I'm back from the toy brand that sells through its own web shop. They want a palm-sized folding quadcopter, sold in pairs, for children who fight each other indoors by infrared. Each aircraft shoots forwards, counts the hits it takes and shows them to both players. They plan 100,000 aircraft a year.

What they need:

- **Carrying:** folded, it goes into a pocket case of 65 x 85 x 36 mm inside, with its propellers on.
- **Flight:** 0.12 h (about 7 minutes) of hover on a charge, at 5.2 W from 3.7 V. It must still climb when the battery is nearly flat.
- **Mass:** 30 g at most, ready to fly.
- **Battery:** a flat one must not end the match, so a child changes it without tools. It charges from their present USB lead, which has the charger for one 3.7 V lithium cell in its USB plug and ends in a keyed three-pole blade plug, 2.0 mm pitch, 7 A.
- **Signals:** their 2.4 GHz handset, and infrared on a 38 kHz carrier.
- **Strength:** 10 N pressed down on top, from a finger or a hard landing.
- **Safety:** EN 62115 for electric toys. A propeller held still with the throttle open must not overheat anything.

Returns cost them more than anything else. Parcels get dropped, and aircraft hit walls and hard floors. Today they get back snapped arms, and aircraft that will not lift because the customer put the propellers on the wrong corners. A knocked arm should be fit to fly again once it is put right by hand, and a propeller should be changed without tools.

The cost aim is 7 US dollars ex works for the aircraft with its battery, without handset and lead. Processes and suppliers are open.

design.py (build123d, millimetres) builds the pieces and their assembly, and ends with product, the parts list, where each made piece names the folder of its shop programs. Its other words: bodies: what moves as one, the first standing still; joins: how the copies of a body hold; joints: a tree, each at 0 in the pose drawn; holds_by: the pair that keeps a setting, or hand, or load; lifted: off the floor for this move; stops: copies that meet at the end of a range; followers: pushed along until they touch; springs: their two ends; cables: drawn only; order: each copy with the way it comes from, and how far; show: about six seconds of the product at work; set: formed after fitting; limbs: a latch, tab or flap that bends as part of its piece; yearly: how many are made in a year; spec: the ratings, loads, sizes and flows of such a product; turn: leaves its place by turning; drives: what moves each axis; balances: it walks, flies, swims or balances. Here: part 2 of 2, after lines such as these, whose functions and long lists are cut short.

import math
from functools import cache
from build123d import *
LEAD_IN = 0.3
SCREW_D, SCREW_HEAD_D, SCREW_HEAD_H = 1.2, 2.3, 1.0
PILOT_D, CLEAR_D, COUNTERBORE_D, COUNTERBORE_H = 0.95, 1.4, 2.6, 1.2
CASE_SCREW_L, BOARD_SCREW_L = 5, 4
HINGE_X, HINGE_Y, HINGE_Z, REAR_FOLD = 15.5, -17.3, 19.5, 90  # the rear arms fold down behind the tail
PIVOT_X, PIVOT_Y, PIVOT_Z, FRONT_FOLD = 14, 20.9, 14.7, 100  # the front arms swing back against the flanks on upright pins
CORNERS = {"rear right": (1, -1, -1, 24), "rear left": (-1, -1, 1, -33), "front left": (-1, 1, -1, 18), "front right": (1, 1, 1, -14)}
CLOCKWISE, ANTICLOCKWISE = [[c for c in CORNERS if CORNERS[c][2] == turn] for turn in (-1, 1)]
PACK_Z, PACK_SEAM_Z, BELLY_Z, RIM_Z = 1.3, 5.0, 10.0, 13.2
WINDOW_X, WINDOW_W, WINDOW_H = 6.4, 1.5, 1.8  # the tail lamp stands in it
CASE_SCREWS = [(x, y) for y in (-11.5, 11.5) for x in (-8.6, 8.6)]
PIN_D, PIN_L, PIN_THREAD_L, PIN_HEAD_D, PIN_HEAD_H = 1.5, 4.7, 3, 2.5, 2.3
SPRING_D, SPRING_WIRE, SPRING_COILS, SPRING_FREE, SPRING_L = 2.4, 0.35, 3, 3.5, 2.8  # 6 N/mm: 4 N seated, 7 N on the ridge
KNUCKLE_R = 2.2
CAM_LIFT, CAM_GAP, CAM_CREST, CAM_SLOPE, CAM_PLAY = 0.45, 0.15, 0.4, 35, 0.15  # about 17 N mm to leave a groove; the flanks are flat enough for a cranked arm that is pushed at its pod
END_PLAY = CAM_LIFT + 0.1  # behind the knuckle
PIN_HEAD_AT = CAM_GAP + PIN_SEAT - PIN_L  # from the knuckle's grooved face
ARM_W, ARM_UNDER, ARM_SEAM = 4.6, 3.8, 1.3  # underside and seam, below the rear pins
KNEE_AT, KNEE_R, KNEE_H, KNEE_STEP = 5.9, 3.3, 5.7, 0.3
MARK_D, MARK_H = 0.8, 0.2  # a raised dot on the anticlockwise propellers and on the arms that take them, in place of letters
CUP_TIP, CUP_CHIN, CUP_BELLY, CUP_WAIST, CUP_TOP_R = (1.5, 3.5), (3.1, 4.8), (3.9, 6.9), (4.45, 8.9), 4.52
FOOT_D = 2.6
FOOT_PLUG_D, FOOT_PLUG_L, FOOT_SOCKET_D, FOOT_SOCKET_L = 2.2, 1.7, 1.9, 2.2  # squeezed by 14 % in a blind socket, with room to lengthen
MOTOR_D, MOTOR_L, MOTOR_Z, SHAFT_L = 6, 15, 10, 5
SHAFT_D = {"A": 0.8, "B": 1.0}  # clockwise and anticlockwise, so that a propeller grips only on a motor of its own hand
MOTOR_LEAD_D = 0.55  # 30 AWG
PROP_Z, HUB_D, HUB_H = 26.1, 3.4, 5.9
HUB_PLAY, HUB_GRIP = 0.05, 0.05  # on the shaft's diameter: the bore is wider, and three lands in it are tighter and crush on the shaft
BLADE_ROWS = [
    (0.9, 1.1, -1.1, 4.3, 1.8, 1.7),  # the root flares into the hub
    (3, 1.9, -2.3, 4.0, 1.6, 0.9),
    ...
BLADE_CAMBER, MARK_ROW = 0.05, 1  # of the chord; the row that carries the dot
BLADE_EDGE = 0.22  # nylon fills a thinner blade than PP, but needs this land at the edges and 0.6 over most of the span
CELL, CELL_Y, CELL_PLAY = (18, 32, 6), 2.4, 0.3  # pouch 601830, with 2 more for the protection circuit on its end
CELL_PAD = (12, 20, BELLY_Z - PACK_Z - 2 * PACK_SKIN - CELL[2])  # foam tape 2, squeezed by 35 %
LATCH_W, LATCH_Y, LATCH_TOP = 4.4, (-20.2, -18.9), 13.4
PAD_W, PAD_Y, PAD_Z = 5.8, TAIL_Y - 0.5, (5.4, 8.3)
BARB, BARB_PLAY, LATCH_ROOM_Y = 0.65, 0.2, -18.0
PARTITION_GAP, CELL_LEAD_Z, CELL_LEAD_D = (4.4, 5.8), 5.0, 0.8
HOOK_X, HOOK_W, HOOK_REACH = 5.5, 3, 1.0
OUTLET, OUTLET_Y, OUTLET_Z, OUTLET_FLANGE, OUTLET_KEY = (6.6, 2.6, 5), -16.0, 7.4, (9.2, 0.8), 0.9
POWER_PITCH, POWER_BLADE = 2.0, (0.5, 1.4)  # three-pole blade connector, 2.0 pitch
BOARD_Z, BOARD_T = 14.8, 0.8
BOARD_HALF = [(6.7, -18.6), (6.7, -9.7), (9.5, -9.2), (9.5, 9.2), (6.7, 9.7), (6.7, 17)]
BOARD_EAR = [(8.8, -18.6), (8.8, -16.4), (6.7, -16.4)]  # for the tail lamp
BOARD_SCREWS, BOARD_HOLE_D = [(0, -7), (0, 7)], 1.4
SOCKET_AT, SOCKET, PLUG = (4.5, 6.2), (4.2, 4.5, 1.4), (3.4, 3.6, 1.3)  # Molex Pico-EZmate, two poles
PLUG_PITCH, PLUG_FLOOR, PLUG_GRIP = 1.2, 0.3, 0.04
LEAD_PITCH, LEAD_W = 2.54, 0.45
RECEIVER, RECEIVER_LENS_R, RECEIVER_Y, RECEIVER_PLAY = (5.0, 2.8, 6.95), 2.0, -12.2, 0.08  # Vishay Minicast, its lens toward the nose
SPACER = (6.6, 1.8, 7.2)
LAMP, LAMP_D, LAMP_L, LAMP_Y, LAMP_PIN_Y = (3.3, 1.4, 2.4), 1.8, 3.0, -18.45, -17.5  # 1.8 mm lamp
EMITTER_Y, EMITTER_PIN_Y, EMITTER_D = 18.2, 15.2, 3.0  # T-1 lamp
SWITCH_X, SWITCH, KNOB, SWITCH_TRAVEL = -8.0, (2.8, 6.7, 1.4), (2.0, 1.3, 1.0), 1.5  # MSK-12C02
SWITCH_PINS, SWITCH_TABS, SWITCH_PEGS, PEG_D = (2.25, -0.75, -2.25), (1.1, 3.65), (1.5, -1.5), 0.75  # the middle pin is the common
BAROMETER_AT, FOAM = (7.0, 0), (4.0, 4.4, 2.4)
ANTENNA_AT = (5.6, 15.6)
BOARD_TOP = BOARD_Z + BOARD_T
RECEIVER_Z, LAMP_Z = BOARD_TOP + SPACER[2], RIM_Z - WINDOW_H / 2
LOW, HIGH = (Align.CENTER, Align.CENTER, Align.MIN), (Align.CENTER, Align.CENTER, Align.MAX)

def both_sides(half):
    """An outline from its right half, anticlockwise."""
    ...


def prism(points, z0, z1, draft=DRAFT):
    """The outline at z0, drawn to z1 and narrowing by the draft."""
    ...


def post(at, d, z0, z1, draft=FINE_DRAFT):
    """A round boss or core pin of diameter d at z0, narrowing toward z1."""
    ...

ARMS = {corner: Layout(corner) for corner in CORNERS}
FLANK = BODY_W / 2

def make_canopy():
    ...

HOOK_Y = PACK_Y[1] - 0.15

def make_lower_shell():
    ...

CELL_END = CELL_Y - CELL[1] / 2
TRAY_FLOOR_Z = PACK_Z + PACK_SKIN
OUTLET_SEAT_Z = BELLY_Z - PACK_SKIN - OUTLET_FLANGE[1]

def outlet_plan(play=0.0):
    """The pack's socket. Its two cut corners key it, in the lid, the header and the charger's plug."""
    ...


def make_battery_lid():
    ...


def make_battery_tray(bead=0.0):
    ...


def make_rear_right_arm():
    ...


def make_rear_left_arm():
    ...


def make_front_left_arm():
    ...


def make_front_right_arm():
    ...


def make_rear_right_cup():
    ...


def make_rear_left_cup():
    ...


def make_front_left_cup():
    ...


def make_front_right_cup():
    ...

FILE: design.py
def make_foot():
    """A soft bumper. Its plug is pushed into the cup until its shoulder bears."""
    r, plug, z = FOOT_D / 2, FOOT_PLUG_D / 2, CUP_TIP[1]
    with BuildPart() as p:
        with BuildSketch(Plane.XZ) as s:
            Polygon((0, 0), (r - 0.1, 0), (r, z), (plug, z), (plug, z + FOOT_PLUG_L - 0.6), (plug - LEAD_IN, z + FOOT_PLUG_L), (0, z + FOOT_PLUG_L), align=None)
            fillet(s.vertices().group_by(Axis.Y)[0].sort_by(Axis.X)[-1], 1.0)
        revolve(axis=Axis.Z)
    return p.part


# ---------------------------------------------------------------- Propellers
HUB_WAIST, HUB_DOME = 1.1, HUB_H - HUB_D / 2
HUB_BORE_L = MOTOR_Z + MOTOR_L + SHAFT_L - PROP_Z


def camber_line(lead, trail, lead_z, trail_z):
    """The middle of a blade's section: leading edge, highest point and trailing edge."""
    return [(lead, lead_z), (0.6 * lead + 0.4 * trail, 0.6 * lead_z + 0.4 * trail_z + BLADE_CAMBER * (lead - trail)), (trail, trail_z)]


@cache
def propeller(hand):
    """Turns anticlockwise, seen from above. Its bore fits the shaft of that hand's motor."""
    r, bore, grip = HUB_D / 2, SHAFT_D[hand] + HUB_PLAY, SHAFT_D[hand] - HUB_GRIP
    with BuildPart() as blade:
        for x, *edges, thick in BLADE_ROWS:
            with BuildSketch(Plane.YZ.offset(x)):
                with BuildLine():
                    back, face = [Spline(*[(y, z + side * t / 2) for (y, z), t in zip(camber_line(*edges), (BLADE_EDGE, thick, BLADE_EDGE))]) for side in (1, -1)]
                    for end in (0, 1):
                        Line(back @ end, face @ end)
                make_face()
        loft()
    with BuildPart() as p:
        with BuildSketch(Plane.XZ):
            with BuildLine():
                Polyline((0, HUB_H), (0, HUB_BORE_L), (bore / 2, HUB_BORE_L), (bore / 2, 0.3), (bore / 2 + 0.2, 0), (r - 0.05, 0), (r, HUB_WAIST), (r, HUB_DOME))
                RadiusArc((r, HUB_DOME), (0, HUB_H), -r)
            make_face()
        revolve(axis=Axis.Z)
        with BuildSketch(Plane.XY.offset(2 * LEAD_IN)):
            with PolarLocations(grip / 2, 3):
                Rectangle(0.2, 0.5, align=(Align.MIN, Align.CENTER))
        extrude(amount=HUB_BORE_L - 2 * LEAD_IN)
        add([blade.part.rotate(Axis.Z, a) for a in (0, 180)])
    return p.part


def make_propeller_a():
    """Turns clockwise."""
    with BuildPart() as p:
        add(propeller("A"))
        mirror(about=Plane.YZ, mode=Mode.REPLACE)
    return p.part


def make_propeller_b():
    x, *edges, thick = BLADE_ROWS[MARK_ROW]
    y, z = camber_line(*edges)[1]
    with BuildPart() as p:
        add(propeller("B"))
        add([post((x, y), MARK_D + 0.2, z - 0.1, z + thick / 2 + MARK_H, 8).rotate(Axis.Z, half) for half in (0, 180)])
    return p.part


# ---------------------------------------------------------------- Flight board
BOARD_PLAN = BOARD_EAR + both_sides(BOARD_HALF)[1:]
RECEIVER_PINS = [(k * LEAD_PITCH, RECEIVER_Y) for k in (-1, 0, 1)]
EMITTER_PINS = [(k * LEAD_PITCH / 2, EMITTER_PIN_Y) for k in (-1, 1)]
LAMP_PINS = [(WINDOW_X + k * LEAD_PITCH / 2, LAMP_PIN_Y) for k in (-1, 1)]
POWER_PINS = [(k * POWER_PITCH, OUTLET_Y) for k in (-1, 0, 1)]  # plus, thermistor, minus
PEG_HOLES = [(SWITCH_X, y) for y in SWITCH_PEGS]
LEAD_HOLE_D, PEG_HOLE_D, BOARD_CORNER_R = 0.8, 0.9, 0.6


def make_flight_board():
    with BuildPart() as p:
        with BuildSketch() as s:
            Polygon(*BOARD_PLAN, align=None)
            fillet(s.vertices(), BOARD_CORNER_R)
            with Locations(*BOARD_SCREWS):
                Circle(BOARD_HOLE_D / 2, mode=Mode.SUBTRACT)
            with Locations(*RECEIVER_PINS, *EMITTER_PINS, *LAMP_PINS, *POWER_PINS, ANTENNA_AT):
                Circle(LEAD_HOLE_D / 2, mode=Mode.SUBTRACT)
            with Locations(*PEG_HOLES):
                Circle(PEG_HOLE_D / 2, mode=Mode.SUBTRACT)
        extrude(amount=BOARD_T)
    return p.part


# ---------------------------------------------------------------- Bought parts
def make_screw(length):
    """Pan head, cross recess; the origin lies under the head."""
    r = SCREW_HEAD_D / 2
    with BuildPart() as p:
        with BuildSketch(Plane.XZ):
            with BuildLine():
                Polyline((0.7, SCREW_HEAD_H), (0, SCREW_HEAD_H), (0, -length), (0.1, -length), (SCREW_D / 2, -length + 0.95), (SCREW_D / 2, 0), (r, 0), (r, 0.55))
                RadiusArc((r, 0.55), (0.7, SCREW_HEAD_H), -0.55)
            make_face()
        revolve(axis=Axis.Z)
        with BuildSketch(Plane.XY.offset(SCREW_HEAD_H)):
            Rectangle(1.4, 0.3, rotation=45)
            Rectangle(1.4, 0.3, rotation=-45)
        extrude(amount=-0.6, mode=Mode.SUBTRACT)
    return p.part


def make_hinge_screw():
    """Tall fillister head, cross recess, plain shoulder and a thread for plastics; the origin lies under the head."""
    r, tip = PIN_HEAD_D / 2, -PIN_L - PIN_THREAD_L
    with BuildPart() as p:
        with BuildSketch(Plane.XZ):
            with BuildLine():
                Polyline((0.7, PIN_HEAD_H), (0, PIN_HEAD_H), (0, tip), (0.3, tip), (SCREW_D / 2, tip + 0.5), (SCREW_D / 2, -PIN_L), (PIN_D / 2, -PIN_L), (PIN_D / 2, 0), (r, 0), (r, PIN_HEAD_H - 0.3))
                RadiusArc((r, PIN_HEAD_H - 0.3), (0.7, PIN_HEAD_H), -0.7)
            make_face()
        revolve(axis=Axis.Z)
        with BuildSketch(Plane.XY.offset(PIN_HEAD_H)):
            Rectangle(1.5, 0.3, rotation=45)
            Rectangle(1.5, 0.3, rotation=-45)
        extrude(amount=-0.7, mode=Mode.SUBTRACT)
    return p.part


def make_hinge_spring():
    with BuildPart() as p:
        Cylinder(SPRING_D / 2, SPRING_L, align=LOW)
        Cylinder(SPRING_D / 2 - SPRING_WIRE, SPRING_L, align=LOW, mode=Mode.SUBTRACT)
    return p.part


def make_motor(hand):
    with BuildPart() as p:
        Cylinder(MOTOR_D / 2, MOTOR_L, align=LOW)
        fillet(p.edges().sort_by(Axis.Z)[-1], 0.3)
        Cylinder(1.0, MOTOR_L + 0.6, align=LOW)
        with Locations((0, 0, 2)):
            Cylinder(SHAFT_D[hand] / 2 + 0.02, MOTOR_L, align=LOW, mode=Mode.SUBTRACT)
    return p.part


def make_motor_shaft(hand):
    with BuildPart() as p:
        with Locations((0, 0, 2.05)):
            Cylinder(SHAFT_D[hand] / 2, MOTOR_L + SHAFT_L - 2.05, align=LOW)
        chamfer(p.edges().sort_by(Axis.Z)[-1], 0.1)
    return p.part


def make_cell():
    with BuildPart() as p:
        Box(*CELL, align=LOW)
        fillet(p.edges().filter_by(Axis.Y), 1.2)
    return p.part


def make_cell_pad():
    with BuildPart() as p:
        Box(*CELL_PAD, align=LOW)
    return p.part


def make_pack_socket():
    with BuildPart() as p:
        add(prism(outlet_plan(), 0, OUTLET[2], 0))
        chamfer(p.edges().group_by(Axis.Z)[-1], 0.2)
        with Locations((0, 0, OUTLET_SEAT_Z - OUTLET_Z)):
            Box(OUTLET_FLANGE[0], OUTLET[1], OUTLET_FLANGE[1], align=LOW)
        with Locations(*[(x, 0, 1.2) for x, y in POWER_PINS]):
            Box(POWER_BLADE[0], POWER_BLADE[1] + 0.5, OUTLET[2], align=LOW, mode=Mode.SUBTRACT)
    return p.part


def make_power_header():
    """Hangs under the board; the origin lies on the board's underside. Its shroud takes the socket one way round, and is open toward the latch."""
    base, shroud, blade = 1.5, 3.6, 5.4
    with BuildPart() as p:
        add(prism(outlet_plan(0.85), -shroud, 0, 0))
        split(bisect_by=Plane.XZ.offset(OUTLET[1] / 2), keep=Keep.BOTTOM)
        add(prism(outlet_plan(0.25), -shroud, -base, 0), mode=Mode.SUBTRACT)
        with Locations(*[(x, 0) for x, y in POWER_PINS]):
            Box(*POWER_BLADE, blade, align=HIGH)
            Box(POWER_BLADE[0], POWER_BLADE[0], BOARD_T + 0.6, align=LOW)
    return p.part


def plug_body(more):
    """In the socket's coordinates, with its leads toward -y. One cut corner keys it."""
    x, end = PLUG[0] / 2 + more, SOCKET[1] / 2 - 0.6
    return prism([(-x, end - PLUG[1]), (x, end - PLUG[1]), (x, end - 0.7), (x - 0.7, end), (-x, end)], -PLUG_FLOOR - PLUG[2], -PLUG_FLOOR, 0)


def make_motor_socket():
    """Hangs under the board, and takes its plug from below."""
    with BuildPart() as p:
        Box(*SOCKET, align=HIGH)
        add(plug_body(0), mode=Mode.SUBTRACT)
        with Locations((0, 0, -PLUG_FLOOR - 0.3)):  # the leads' way out
            Box(PLUG_PITCH + MOTOR_LEAD_D + 0.1, SOCKET[1], SOCKET[2], align=(Align.CENTER, Align.MAX, Align.MAX), mode=Mode.SUBTRACT)
    return p.part


def make_motor_plug():
    return plug_body(PLUG_GRIP / 2)


def make_receiver():
    w, d, h = RECEIVER
    r, lens_z = RECEIVER_LENS_R, h - RECEIVER_LENS_R - 0.5
    with BuildPart() as p:
        Box(w, d, h, align=LOW)
        fillet(p.edges().group_by(Axis.Z)[-1], 0.35)
        with BuildSketch(Plane.XZ.offset(-d / 2)):
            with BuildLine():
                Polyline((0, lens_z + r), (0, 0), (r, 0), (r, lens_z))
                RadiusArc((r, lens_z), (0, lens_z + r), -r)
            make_face()
        revolve(axis=Axis((0, d / 2, 0), (0, 0, 1)), revolution_arc=180)
        with Locations(*[(x, 0) for x, y in RECEIVER_PINS]):
            Box(LEAD_W, LEAD_W, RECEIVER_Z - BOARD_Z + 0.6, align=HIGH)
    return p.part


def make_receiver_spacer():
    """Stands between the board and the receiver, round its leads, and takes a blow from above."""
    with BuildPart() as p:
        Box(*SPACER, align=LOW)
        with Locations(*[(x, 0) for x, y in RECEIVER_PINS]):
            Cylinder(LEAD_HOLE_D / 2, SPACER[2], align=LOW, mode=Mode.SUBTRACT)
    return p.part


def bent_leads(back, height):
    """A lamp's two leads: along y to back, and up through the board."""
    with BuildPart() as p:
        with GridLocations(LEAD_PITCH, 0, 2, 1):
            with Locations((0, back / 2, 0)):
                Box(LEAD_W, LEAD_W + abs(back), LEAD_W)
            with Locations((0, back, 0)):
                Box(LEAD_W, LEAD_W, BOARD_TOP + 0.6 - height, align=LOW)
    return p.part


def make_tail_lamp():
    """Shines along -y from the back of its base."""
    r = LAMP_D / 2
    with BuildPart() as p:
        Box(*LAMP, align=(Align.CENTER, Align.MAX, Align.CENTER))
        with BuildSketch():
            with BuildLine():
                Polyline((0, -LAMP_L), (0, 0), (r, 0), (r, r - LAMP_L))
                RadiusArc((r, r - LAMP_L), (0, -LAMP_L), r)
            make_face()
        revolve(axis=Axis.Y)
        add(bent_leads(LAMP_PIN_Y - LAMP_Y, LAMP_Z))
    return p.part


def make_emitter():
    """Shines along +y from its flange; its leads are bent up into the board."""
    r = EMITTER_D / 2
    with BuildPart() as p:
        with BuildSketch():
            with BuildLine():
                Polyline((0, 5.2), (0, 0), (r + 0.4, 0), (r + 0.4, 1), (r, 1), (r, 5.2 - r))
                RadiusArc((r, 5.2 - r), (0, 5.2), -r)
            make_face()
        revolve(axis=Axis.Y)
        add(bent_leads(EMITTER_PIN_Y - EMITTER_Y, RIM_Z))
    return p.part


def make_switch():
    with BuildPart() as p:
        Box(*SWITCH, align=LOW)
        with Locations(*[(0, y) for y in SWITCH_PEGS]):
            Cylinder(PEG_D / 2, 0.5, align=HIGH)
        with Locations(*[(SWITCH[0] / 2 + 0.3, y) for y in SWITCH_PINS]):
            Box(1.0, 0.4, 0.15, align=LOW)
        with GridLocations(2 * SWITCH_TABS[0], 2 * SWITCH_TABS[1], 2, 2):
            Box(0.5, 0.8, 0.15, align=LOW)
        with Locations((0, 0, SWITCH[2] / 2)):
            Box(1.6, KNOB[1] + SWITCH_TRAVEL + 1.6, KNOB[2] + 0.04, mode=Mode.SUBTRACT)
            with Locations((-1, 0, 0)):
                Box(1, KNOB[1] + SWITCH_TRAVEL + 0.1, KNOB[2] + 0.04, mode=Mode.SUBTRACT)
    return p.part


def make_switch_slider():
    with BuildPart() as p:
        Box(1.56, KNOB[1] + 1.6, KNOB[2])
        Box(SWITCH[0] / 2 + KNOB[0], KNOB[1], KNOB[2], align=(Align.MAX, Align.CENTER, Align.CENTER))
    return p.part


def make_barometer_foam():
    with BuildPart() as p:
        Box(*FOAM, align=LOW)
        Box(2.4, 2.9, 1.1, align=LOW, mode=Mode.SUBTRACT)
    return p.part


# ---------------------------------------------------------------- Places
def pod(corner, z=0):
    return ARMS[corner].pod * Pos(0, 0, z)


def propeller_place(corner):
    return pod(corner, PROP_Z) * Rot(0, 0, CORNERS[corner][3])


def outward(corner):
    """Along a hinge's pin, toward the screw's head."""
    return ARMS[corner].on_pin(-1) - ARMS[corner].on_pin(0)


def pin_place(corner, along):
    a = ARMS[corner]
    return Plane(a.on_pin(along), x_dir=a.point(1, 0, 0) - a.point(0, 0, 0), z_dir=outward(corner)).location


def cup_screw_place(corner):
    a = ARMS[corner]
    return Pos(a.point(*a.knee, a.under + COUNTERBORE_H)) * Rot(180, 0, 0)


def socket_place(corner):
    sx, sy = CORNERS[corner][:2]
    return Pos(sx * SOCKET_AT[0], sy * SOCKET_AT[1], BOARD_Z) * Rot(0, 0, 180 if sy > 0 else 0)


if __name__ == "__main__":
    motor_a, motor_b = [make_motor(hand) for hand in SHAFT_D]
    shaft_a, shaft_b = [make_motor_shaft(hand) for hand in SHAFT_D]
    foot = make_foot()
    propeller_a, propeller_b = make_propeller_a(), make_propeller_b()
    hinge_screw, hinge_spring = make_hinge_screw(), make_hinge_spring()
    case_screw, board_screw = make_screw(CASE_SCREW_L), make_screw(BOARD_SCREW_L)
    socket, plug = make_motor_socket(), make_motor_plug()
    assembly = Compound(children=[
        Location() * make_canopy(),  # Canopy-1
        Location() * make_lower_shell(),  # Lower shell-1
        Location() * make_battery_lid(),  # Battery lid-1
        Location() * make_battery_tray(),  # Battery tray-1
        Pos(0, CELL_Y, TRAY_FLOOR_Z) * make_cell(),  # Cell-1
        Pos(0, CELL_Y, TRAY_FLOOR_Z + CELL[2]) * make_cell_pad(),  # Cell pad-1
        Pos(0, OUTLET_Y, OUTLET_Z) * make_pack_socket(),  # Pack socket-1
        Pos(0, 0, BOARD_Z) * make_flight_board(),  # Flight board-1
        Pos(0, OUTLET_Y, BOARD_Z) * make_power_header(),  # Power header-1
        Pos(0, RECEIVER_Y, RECEIVER_Z) * make_receiver(),  # Infrared receiver-1
        Pos(0, RECEIVER_Y, BOARD_TOP) * make_receiver_spacer(),  # Receiver spacer-1
        Pos(WINDOW_X, LAMP_Y, LAMP_Z) * make_tail_lamp(),  # Tail lamp-1
        Pos(0, EMITTER_Y, RIM_Z) * make_emitter(),  # Infrared emitter-1
        Pos(SWITCH_X, 0, BOARD_TOP) * make_switch(),  # Power switch-1
        Pos(SWITCH_X, -SWITCH_TRAVEL / 2, BOARD_TOP + SWITCH[2] / 2) * make_switch_slider(),  # Switch slider-1
        Pos(*BAROMETER_AT, BOARD_TOP) * make_barometer_foam(),  # Barometer foam-1
        *[socket_place(c) * socket for c in CORNERS],  # Motor socket
        *[socket_place(c) * plug for c in CORNERS],  # Motor plug
        ARMS["rear right"].place * make_rear_right_arm(),  # Rear right arm-1
        ARMS["rear left"].place * make_rear_left_arm(),  # Rear left arm-1
        ARMS["front left"].place * make_front_left_arm(),  # Front left arm-1
        ARMS["front right"].place * make_front_right_arm(),  # Front right arm-1
        ARMS["rear right"].place * make_rear_right_cup(),  # Rear right cup-1
        ARMS["rear left"].place * make_rear_left_cup(),  # Rear left cup-1
        ARMS["front left"].place * make_front_left_cup(),  # Front left cup-1
        ARMS["front right"].place * make_front_right_cup(),  # Front right cup-1
        *[pod(c) * foot for c in CORNERS],  # Foot
        *[pod(c, MOTOR_Z) * motor_a for c in CLOCKWISE],  # Motor A
        *[pod(c, MOTOR_Z) * motor_b for c in ANTICLOCKWISE],  # Motor B
        *[pod(c, MOTOR_Z) * shaft_a for c in CLOCKWISE],  # Motor shaft A
        *[pod(c, MOTOR_Z) * shaft_b for c in ANTICLOCKWISE],  # Motor shaft B
        *[propeller_place(c) * propeller_a for c in CLOCKWISE],  # Propeller A
        *[propeller_place(c) * propeller_b for c in ANTICLOCKWISE],  # Propeller B
        *[pin_place(c, PIN_HEAD_AT) * hinge_screw for c in CORNERS],  # Hinge screw
        *[pin_place(c, PIN_HEAD_AT + SPRING_L) * hinge_spring for c in CORNERS],  # Hinge spring
        *[cup_screw_place(c) * case_screw for c in CORNERS],  # Cup screw
        *[Pos(*at, BELLY_Z + COUNTERBORE_H) * Rot(180, 0, 0) * case_screw for at in CASE_SCREWS],  # Shell screw
        *[Pos(*at, BOARD_Z) * Rot(180, 0, 0) * board_screw for at in BOARD_SCREWS],  # Board screw
    ])


def names(corner):
    """The copies at one corner."""
    k = list(CORNERS).index(corner) + 1
    found = {part.lower(): f"{part}-{k}" for part in ("Foot", "Motor socket", "Motor plug", "Hinge screw", "Hinge spring", "Cup screw")}
    handed = {part.lower(): f"{part} {'A' if corner in CLOCKWISE else 'B'}-{(k + 1) // 2}" for part in ("Motor", "Motor shaft", "Propeller")}
    return {**found, **handed, "arm": f"{corner.capitalize()} arm-1", "cup": f"{corner.capitalize()} cup-1"}


def cable(d, finish, points, first, last):
    """A smooth run through (body, point) pairs, with the way that it leaves and arrives."""
    spots = [Vector(p) for body, p in points]
    ways = [first, *[tuple(((b - a).normalized() + (c - b).normalized()).normalized()) for a, b, c in zip(spots, spots[1:], spots[2:])], last]
    return {"d": d, "finish": finish, "through": [[body, [round(v, 2) for v in p], [round(v, 2) for v in way]] for (body, p), way in zip(points, ways)]}


def plug_cavity(corner, pole):
    """Where a lead enters its plug. Plus (1) is cavity 1 on all four motors, and minus (-1) cavity 2."""
    return (socket_place(corner) * Pos(pole * PLUG_PITCH / 2, SOCKET[1] / 2 - 0.6 - PLUG[1], -PLUG_FLOOR - PLUG[2] / 2)).position


def motor_lead(corner, pole):
    """From the brush cap round the cup, up beside the can, past the screw boss, along the arm and round the knuckle to the plug."""
    a, (sx, sy, turn), end = ARMS[corner], CORNERS[corner][:3], plug_cavity(corner, pole)
    k = 1 if abs(end.X) < SOCKET_AT[0] else -1  # the lane that ends inboard, or the other
    (x, y), lane, seam = a.pin, a.elbow[1] + 0.3 * k, a.seam
    limb = [(-1.0, 0.7, MOTOR_Z), (-0.9, 0.7, MOTOR_Z - 1), (-0.1, 0.7, MOTOR_Z - 2.1), (1.1, 0.7, MOTOR_Z - 2.45), (2.3, 0.7, MOTOR_Z - 2.0), (3.1, 0.7, MOTOR_Z - 0.8), (3.22, 0.7, MOTOR_Z + 0.3),
            *([] if a.front else [(3.22, 0.7, MOTOR_Z + 1.5), (3.22, 0.7, seam - 2.5)]), (3.22, 0.7, seam - 1.3), (3.6, 0.9, seam - 0.1), (4.6, 1.4, seam + 0.6), (KNEE_AT, 1.7, seam + 0.7), (7.2, 1.25, seam + 0.5), (8.6, 0.45, seam + 0.2)]
    arm_run = [(*a.on_limb(s, k * t), z) for s, t, z in limb]
    if a.front:
        r, z = KNUCKLE_R + 0.7 + 0.3 * k, seam - 0.5
        arm_run += [(x + 3.8, lane, z), (x + 0.8 * r, y + 0.6 * r, z)]
        over = [a.point(x, y + r, z), Vector(sx * FLANK, PIVOT_Y - r + 0.3, z), Vector(sx * (7.6 - 0.15 * k), 17.4 - 0.3 * k, z + 0.6), Vector(sx * (5.3 - 0.35 * k), 14.6 - 0.1 * k, end.Z - 0.3)]
    else:
        z = a.level - KNUCKLE_R - 0.35
        arm_run += [(*a.on_limb(math.hypot(*a.elbow) - 1.6, 0.3 * k), seam - 0.2), (a.elbow[0] - 1.6, lane, z + 0.3), (x + 2, lane, z + 0.05)]
        over = [a.point(x - 1.2, lane, z), a.point(x - HINGE_X + FLANK, lane, z), Vector(sx * (8.6 - 0.2 * k), -15.9 + 0.25 * k, 16.2), Vector(sx * (7.5 - 0.1 * k), -14.8 + 0.35 * k, 14.5), Vector(sx * (5.3 - 0.35 * k), -13.0 - 0.2 * k, end.Z - 0.1)]
    points = [(f"{corner} arm", a.point(*p)) for p in arm_run] + [("body", p) for p in (*over, end + Vector(0, 1.5 * sy, 0), end)]
    colour = (("red", "blue") if turn < 0 else ("white", "black"))[pole < 0]
    return cable(MOTOR_LEAD_D, f"{colour} plastic", points, (0, 0, -1), (0, -sy, 0))


def cell_lead(at, colour):
    points = [[at[0], CELL_END, CELL_LEAD_Z], [*at, OUTLET_Z]]
    return cable(CELL_LEAD_D, f"{colour} plastic", [("body", p) for p in points], (0, -1, 0), (0, 0, 1))


ANTENNA = [(*ANTENNA_AT, BOARD_TOP), (ANTENNA_AT[0], ANTENNA_AT[1] - 0.7, 17.2), (5.4, 12, 18.6), (4.6, 5, 20.5), (4.4, -3, 21.5), (4.6, -12, 21.3)]  # a quarter wave
AT = {corner: names(corner) for corner in CORNERS}
BLACK = "#101012 plastic"
MOTORS = {hand: f"coreless motor 0615, {turn}, 3.7 V, 0.6 A loaded, 1.9 A stalled, 50000 rpm unloaded, {SHAFT_D[hand]} shaft, with leads" for hand, turn in (("A", "clockwise"), ("B", "anticlockwise"))}
SLIDE_SWITCH = "slide switch MSK-12C02, 12 V 50 mA, with detent"
UP, DOWN = [0, 0, 1], [0, 0, -1]
ON_BOARD = ["Power header-1", "Infrared receiver-1", "Infrared emitter-1", "Tail lamp-1", "Power switch-1", *[n["motor socket"] for n in AT.values()]]
SHELL_SCREWS = [f"Shell screw-{k + 1}" for k in range(len(CASE_SCREWS))]


def moulded(name, material="PP", finish=BLACK):
    return {name: {"folder": name.lower().replace(" ", "_"), "material": material, "finish": finish}}


def spin(turns):
    return {f"{c} rotor": 360 * turns for c in CORNERS}


def stowed(corner):
    """The least turn of a propeller that lays its blades fore and aft on the folded arm."""
    side, end, turn, blades = CORNERS[corner]
    return turn * ((90 - blades + side * FRONT_FOLD * (end > 0) + 90) % 180 - 90)


def fold_axis(corner):
    return list(outward(corner) * -ARMS[corner].hand)


product = {
    "name": "Folding battle quadcopter",
    "yearly": 100000,
    "pieces": {
        **moulded("Canopy", "ABS"), **moulded("Lower shell"), **moulded("Battery lid"),
        "Battery tray": {"folder": "battery_tray", "material": "PP", "finish": BLACK, "set": True},  # its weld bead melts as the lid goes on
        "Hinge spring": {"folder": "hinge_spring", "material": "spring steel", "finish": "steel"},
        **{name: piece for c in CORNERS for part in ("arm", "cup") for name, piece in moulded(f"{c.capitalize()} {part}").items()},
        **moulded("Propeller A", "PA6", "#26272b plastic"), **moulded("Propeller B", "PA6", "#26272b plastic"),
        **moulded("Foot", "silicone", "#e6e6e6 plastic"),
        "Flight board": {"folder": "flight_board", "material": "FR4", "finish": "green plastic"},
        **{f"Motor {hand}": {"bought": name, "material": "steel", "finish": "nickel", "grams": 1.6} for hand, name in MOTORS.items()},
        **{f"Motor shaft {hand}": {"bought": name, "material": "steel", "finish": "steel", "grams": 0.08 if hand == "A" else 0.12} for hand, name in MOTORS.items()},
        "Cell": {"bought": "lithium polymer pouch cell 601830, 3.7 V 220 mAh 30C, 32 long with its 6 A protection circuit and thermistor, three leads", "finish": "aluminium", "grams": 5.6},
        "Cell pad": {"bought": "self-adhesive foam tape 12 x 20 x 2", "material": "foam", "finish": "dark grey foam", "grams": 0.02},
        "Pack socket": {"bought": "blade battery connector socket, 3 poles, 2.0 pitch, 7 A, keyed, flanged", "material": "PA6", "finish": "white plastic", "grams": 0.12},
        "Power header": {"bought": "blade battery connector header, 3 poles, 2.0 pitch, 7 A, keyed", "material": "PA6", "finish": "black plastic", "grams": 0.12},
        "Motor socket": {"bought": "Molex Pico-EZmate socket 78171-0002, 2.5 A", "material": "PA6", "finish": "black plastic", "grams": 0.03},
        "Motor plug": {"bought": "Molex Pico-EZmate plug 78172-0002, 2.5 A", "material": "PA6", "finish": "white plastic", "grams": 0.02},
        "Infrared receiver": {"bought": "infrared receiver TSOP38238, 38 kHz, 3 V, three leads", "material": "epoxy", "finish": "#1c181e plastic", "grams": 0.25},
        "Receiver spacer": {"bought": f"nylon spacer for three leads, 2.54 pitch, {SPACER[2]} high", "material": "PA6", "finish": "black plastic", "grams": 0.11},
        "Tail lamp": {"bought": "red LED 1.8 mm, smoked lens, 0.01 W", "material": "epoxy", "finish": "#1c181e plastic", "grams": 0.04},
        "Infrared emitter": {"bought": "infrared LED T-1, 940 nm, 0.03 W", "material": "epoxy", "finish": "clear", "grams": 0.08},
        "Power switch": {"bought": SLIDE_SWITCH, "finish": "steel", "grams": 0.05},
        "Switch slider": {"bought": SLIDE_SWITCH, "finish": "black plastic", "grams": 0.01},
        "Barometer foam": {"bought": "self-adhesive open-cell foam cap", "material": "foam", "finish": "dark grey foam", "grams": 0.01},
        "Hinge screw": {"bought": f"shoulder screw for plastics, cross recess, head {PIN_HEAD_D} x {PIN_HEAD_H}, shoulder {PIN_D} x {PIN_L}, thread {SCREW_D} x {PIN_THREAD_L}", "material": "steel", "finish": "nickel",
                        "threads": [{"male": True, "d": SCREW_D, "pitch": -0.45, "from": [0, 0, -PIN_L], "to": [0, 0, -PIN_L - PIN_THREAD_L]}]},
        "Cup screw": {"bought": f"TAPPING {SCREW_D}x{CASE_SCREW_L}", "finish": "nickel"},
        "Shell screw": {"bought": f"TAPPING {SCREW_D}x{CASE_SCREW_L}", "finish": "nickel"},
        "Board screw": {"bought": f"TAPPING {SCREW_D}x{BOARD_SCREW_L}", "finish": "nickel"},
    },
    "bodies": {
        "body": ["Canopy-1"],
        "slider": ["Switch slider-1"],
        **{f"{c} arm": [n["arm"], n["cup"], n["foot"], n["motor"], n["cup screw"]] for c, n in AT.items()},
        **{f"{c} propeller": [n["motor shaft"], n["propeller"]] for c, n in AT.items()},
    },
    "joins": [
        ["Battery lid-1", "Battery tray-1", "weld"],
        ["Battery tray-1", "Lower shell-1", "snap"],  # the latch; the lid's two hooks hold the other end, and its dowels take the shear
        ["Cell pad-1", "Cell-1", "glue"],
        ["Barometer foam-1", "Flight board-1", "glue"],
        *[[part, "Flight board-1", "solder"] for part in ON_BOARD],
        *[join for n in AT.values() for join in ([n["motor"], n["arm"], "press"], [n["propeller"], n["motor shaft"], "press"], [n["foot"], n["cup"], "press"], [n["motor plug"], n["motor socket"], "press"])],
    ],
    # Each arm turns on the plain shoulder of its screw, and rises along it against the spring as its groove leaves the ridge.
    # All four fold to their stops, together or in any order: with the blades fore and aft, from 65 x 91 to 56 x 73.
    "joints": [
        *[{"name": f"{c} fold", "type": "turn-slide", "on": "body", "moves": f"{c} arm", "at": list(ARMS[c].on_pin(-ARM_W / 2)), "axis": fold_axis(c), "range": {"turn": [0, ARMS[c].fold], "slide": sorted([0, -ARMS[c].hand * END_PLAY])}, "holds_by": ["Canopy-1", n["arm"]], "lifted": True} for c, n in AT.items()],
        *[{"name": f"{c} rotor", "type": "hinge", "on": f"{c} arm", "moves": f"{c} propeller", "at": list(pod(c, PROP_Z).position), "axis": [0, 0, CORNERS[c][2]]} for c in CORNERS],
        {"name": "power", "type": "slide", "on": "body", "moves": "slider", "at": [SWITCH_X, 0, BOARD_TOP + SWITCH[2] / 2], "axis": [0, 1, 0], "range": [0, SWITCH_TRAVEL], "holds_by": ["Power switch-1", "Switch slider-1"]},
    ],
    "followers": [{"joint": f"{c} fold.slide", "between": [n["arm"], "Canopy-1"], "toward": ARMS[c].hand} for c, n in AT.items()],
    "stops": [{"joint": f"{c} fold.turn", "at": angle, "between": [n["arm"], "Canopy-1"]} for c, n in AT.items() for angle in (0, ARMS[c].fold)],
    "springs": [{"copy": n["hinge spring"], "from": ["body", list(ARMS[c].on_pin(PIN_HEAD_AT))], "to": [f"{c} arm", list(ARMS[c].on_pin(PIN_HEAD_AT + SPRING_L))]} for c, n in AT.items()],
    # Direct drive, 0.71 mN m/A and 1.95 ohm; the speed is the unloaded motor's, and the peak is its current limit. A propeller hovers at
    # 25500 rpm, 0.21 mN m and 0.33 A. At 3.7 V it turns 34500 rpm on 0.6 A and lifts 11 g; at 3.1 V, on a spent cell, 8.4 g: 1.8 to 1.35 times its share.
    "drives": [{"joint": f"{c} rotor", "by": [n["motor"], n["motor shaft"]], "rated": 0.0003, "peak": 0.0008, "speed": 300000, "brake": False} for c, n in AT.items()],
    "limbs": [{"name": "latch", "of": "Battery tray-1", "box": [[-PAD_W / 2 - 0.1, PAD_Y - 0.05, PACK_SEAM_Z + 0.1], [PAD_W / 2 + 0.1, LATCH_ROOM_Y, LATCH_TOP + 0.1]],
               "at": [0, sum(LATCH_Y) / 2, TRAY_FLOOR_Z], "axis": [-1, 0, 0], "range": [0, 6]}],
    "balances": True,

    # Supply: the cell gives 3.7 V, 1.4 A in hover, 2.4 A at full throttle and 4.8 A with all motors at their limit, through the 7 A pack socket and header J1.
    # The pack is charged off the aircraft by its USB lead, whose charger takes the keyed socket one way round and reads the thermistor on the middle pole.
    # Rail VSW, 3.7 V 4.8 A: behind the high-side transistor Q5. The slide switch SW1 works its gate and so cuts every drive.
    # Rail +3V0, 3.0 V 50 mA: regulator U5, for processor U1, gyro U2, radio U3, barometer U4, infrared receiver U6, tail lamp D6 and hit lights D7 and D8.
    # Motors: low-side transistors Q1 to Q4 with flywheel diodes, 2.5 A sockets J2 to J5 with plus (red or white) on pin 1, and two leads through each arm.
    # Each has its own shunt, R15 to R18. The processor holds each motor to 1.2 A, and stops them all if one stays there for 0.2 s (a blocked
    # rotor, warmed by 1 K), if one draws more for 0.2 s than a turning propeller needs at that throttle, or if the signal is lost.
    # It pulses them so fast that their current runs on through the diodes between pulses. It lands when the cell, corrected for that current, is down to 3.3 V (R8, R9).
    # The emitter D5 is keyed by Q6. Emitter, receiver and tail lamp stand on their own leads; the antenna wire is soldered at J6.
    "cables": [
        *[motor_lead(c, pole) for c in CORNERS for pole in (1, -1)],
        *[cell_lead(at, colour) for at, colour in zip(POWER_PINS, ("red", "yellow", "black"))],
        cable(0.45, "white plastic", [("body", p) for p in ANTENNA], (0, 0, 1), (0, -1, 0)),
    ],
    "order": [
        {"put": ["Canopy-1"]},
        *[step for c, n in AT.items() for step in (
            {"group": f"{c} cup", "steps": [{"put": [n["cup"]]}, {"put": [n["foot"]], "from": DOWN, "travel": 6}]},
            {"group": f"{c} arm", "steps": [
                {"put": [n["arm"]]},
                {"put": [n["motor"], n["motor shaft"]], "from": DOWN, "travel": 24},
                {"put": [f"@{c} cup"], "from": DOWN, "travel": 14},
                {"put": [n["cup screw"]], "from": DOWN, "travel": 8}]},
            {"put": [f"@{c} arm"], "path": [list(outward(c) * (CAM_LIFT + 0.05)), [0, 0, -10], [12 * CORNERS[c][0], 0, 0]]},
            {"put": [n["hinge spring"]], "from": list(outward(c)), "travel": 8},
            {"put": [n["hinge screw"]], "from": list(outward(c)), "travel": 12})],
        {"group": "board", "steps": [
            {"put": ["Flight board-1"]},
            {"put": ["Power switch-1", "Switch slider-1"], "from": UP, "travel": 5},
            {"put": ["Power header-1", "Infrared emitter-1", "Tail lamp-1", *[n["motor socket"] for n in AT.values()]], "from": DOWN, "travel": 6},
            {"put": ["Receiver spacer-1", "Barometer foam-1"], "from": UP, "travel": 6},
            {"put": ["Infrared receiver-1"], "from": UP, "travel": 10}]},
        {"put": ["@board"], "from": DOWN, "travel": 22},
        {"put": [f"Board screw-{k + 1}" for k in range(len(BOARD_SCREWS))], "from": DOWN, "travel": 10},
        {"put": [n["motor plug"] for n in AT.values()], "from": DOWN, "travel": 8},
        {"put": ["Lower shell-1"], "from": DOWN, "travel": 16},
        {"put": SHELL_SCREWS, "from": DOWN, "travel": 10},
        {"put": [n["propeller"] for n in AT.values()], "from": UP, "travel": 8},
        {"group": "pack", "steps": [
            {"put": ["Battery tray-1"]},
            {"put": ["Cell-1", "Pack socket-1"], "from": UP, "travel": 12},  # they come wired together
            {"put": ["Cell pad-1"], "from": UP, "travel": 5},
            {"put": ["Battery lid-1"], "from": UP, "travel": 10}]},
        {"put": ["@pack"], "turn": {"at": [0, HOOK_Y, BELLY_Z], "axis": [1, 0, 0], "angle": 8}, "path": [[0, -HOOK_REACH - 0.1, -0.15], [0, 0, -12]]},
    ],
    "show": [
        {"move": {**{f"{c} fold.turn": ARMS[c].fold for c in CORNERS}, **{f"{c} rotor": stowed(c) for c in CORNERS}}, "seconds": 1.5},
        {"move": {f"{c} fold.turn": 0 for c in CORNERS}, "seconds": 1.3},
        {"move": {"power": SWITCH_TRAVEL}, "light": True, "seconds": 0.4},
        {"move": spin(1), "seconds": 0.8},
        {"move": spin(8), "seconds": 2.2, "steady": True},
    ],
    "spec": {"size": [None, None, PROP_Z + HUB_H], "grams": 22, "volts": 3.7, "watts": 5.2, "run_hours": 0.12,
             "loads": [{"on": "Canopy-1", "newtons": 10, "way": DOWN}]},  # a finger, or a landing at 40 times its weight
}
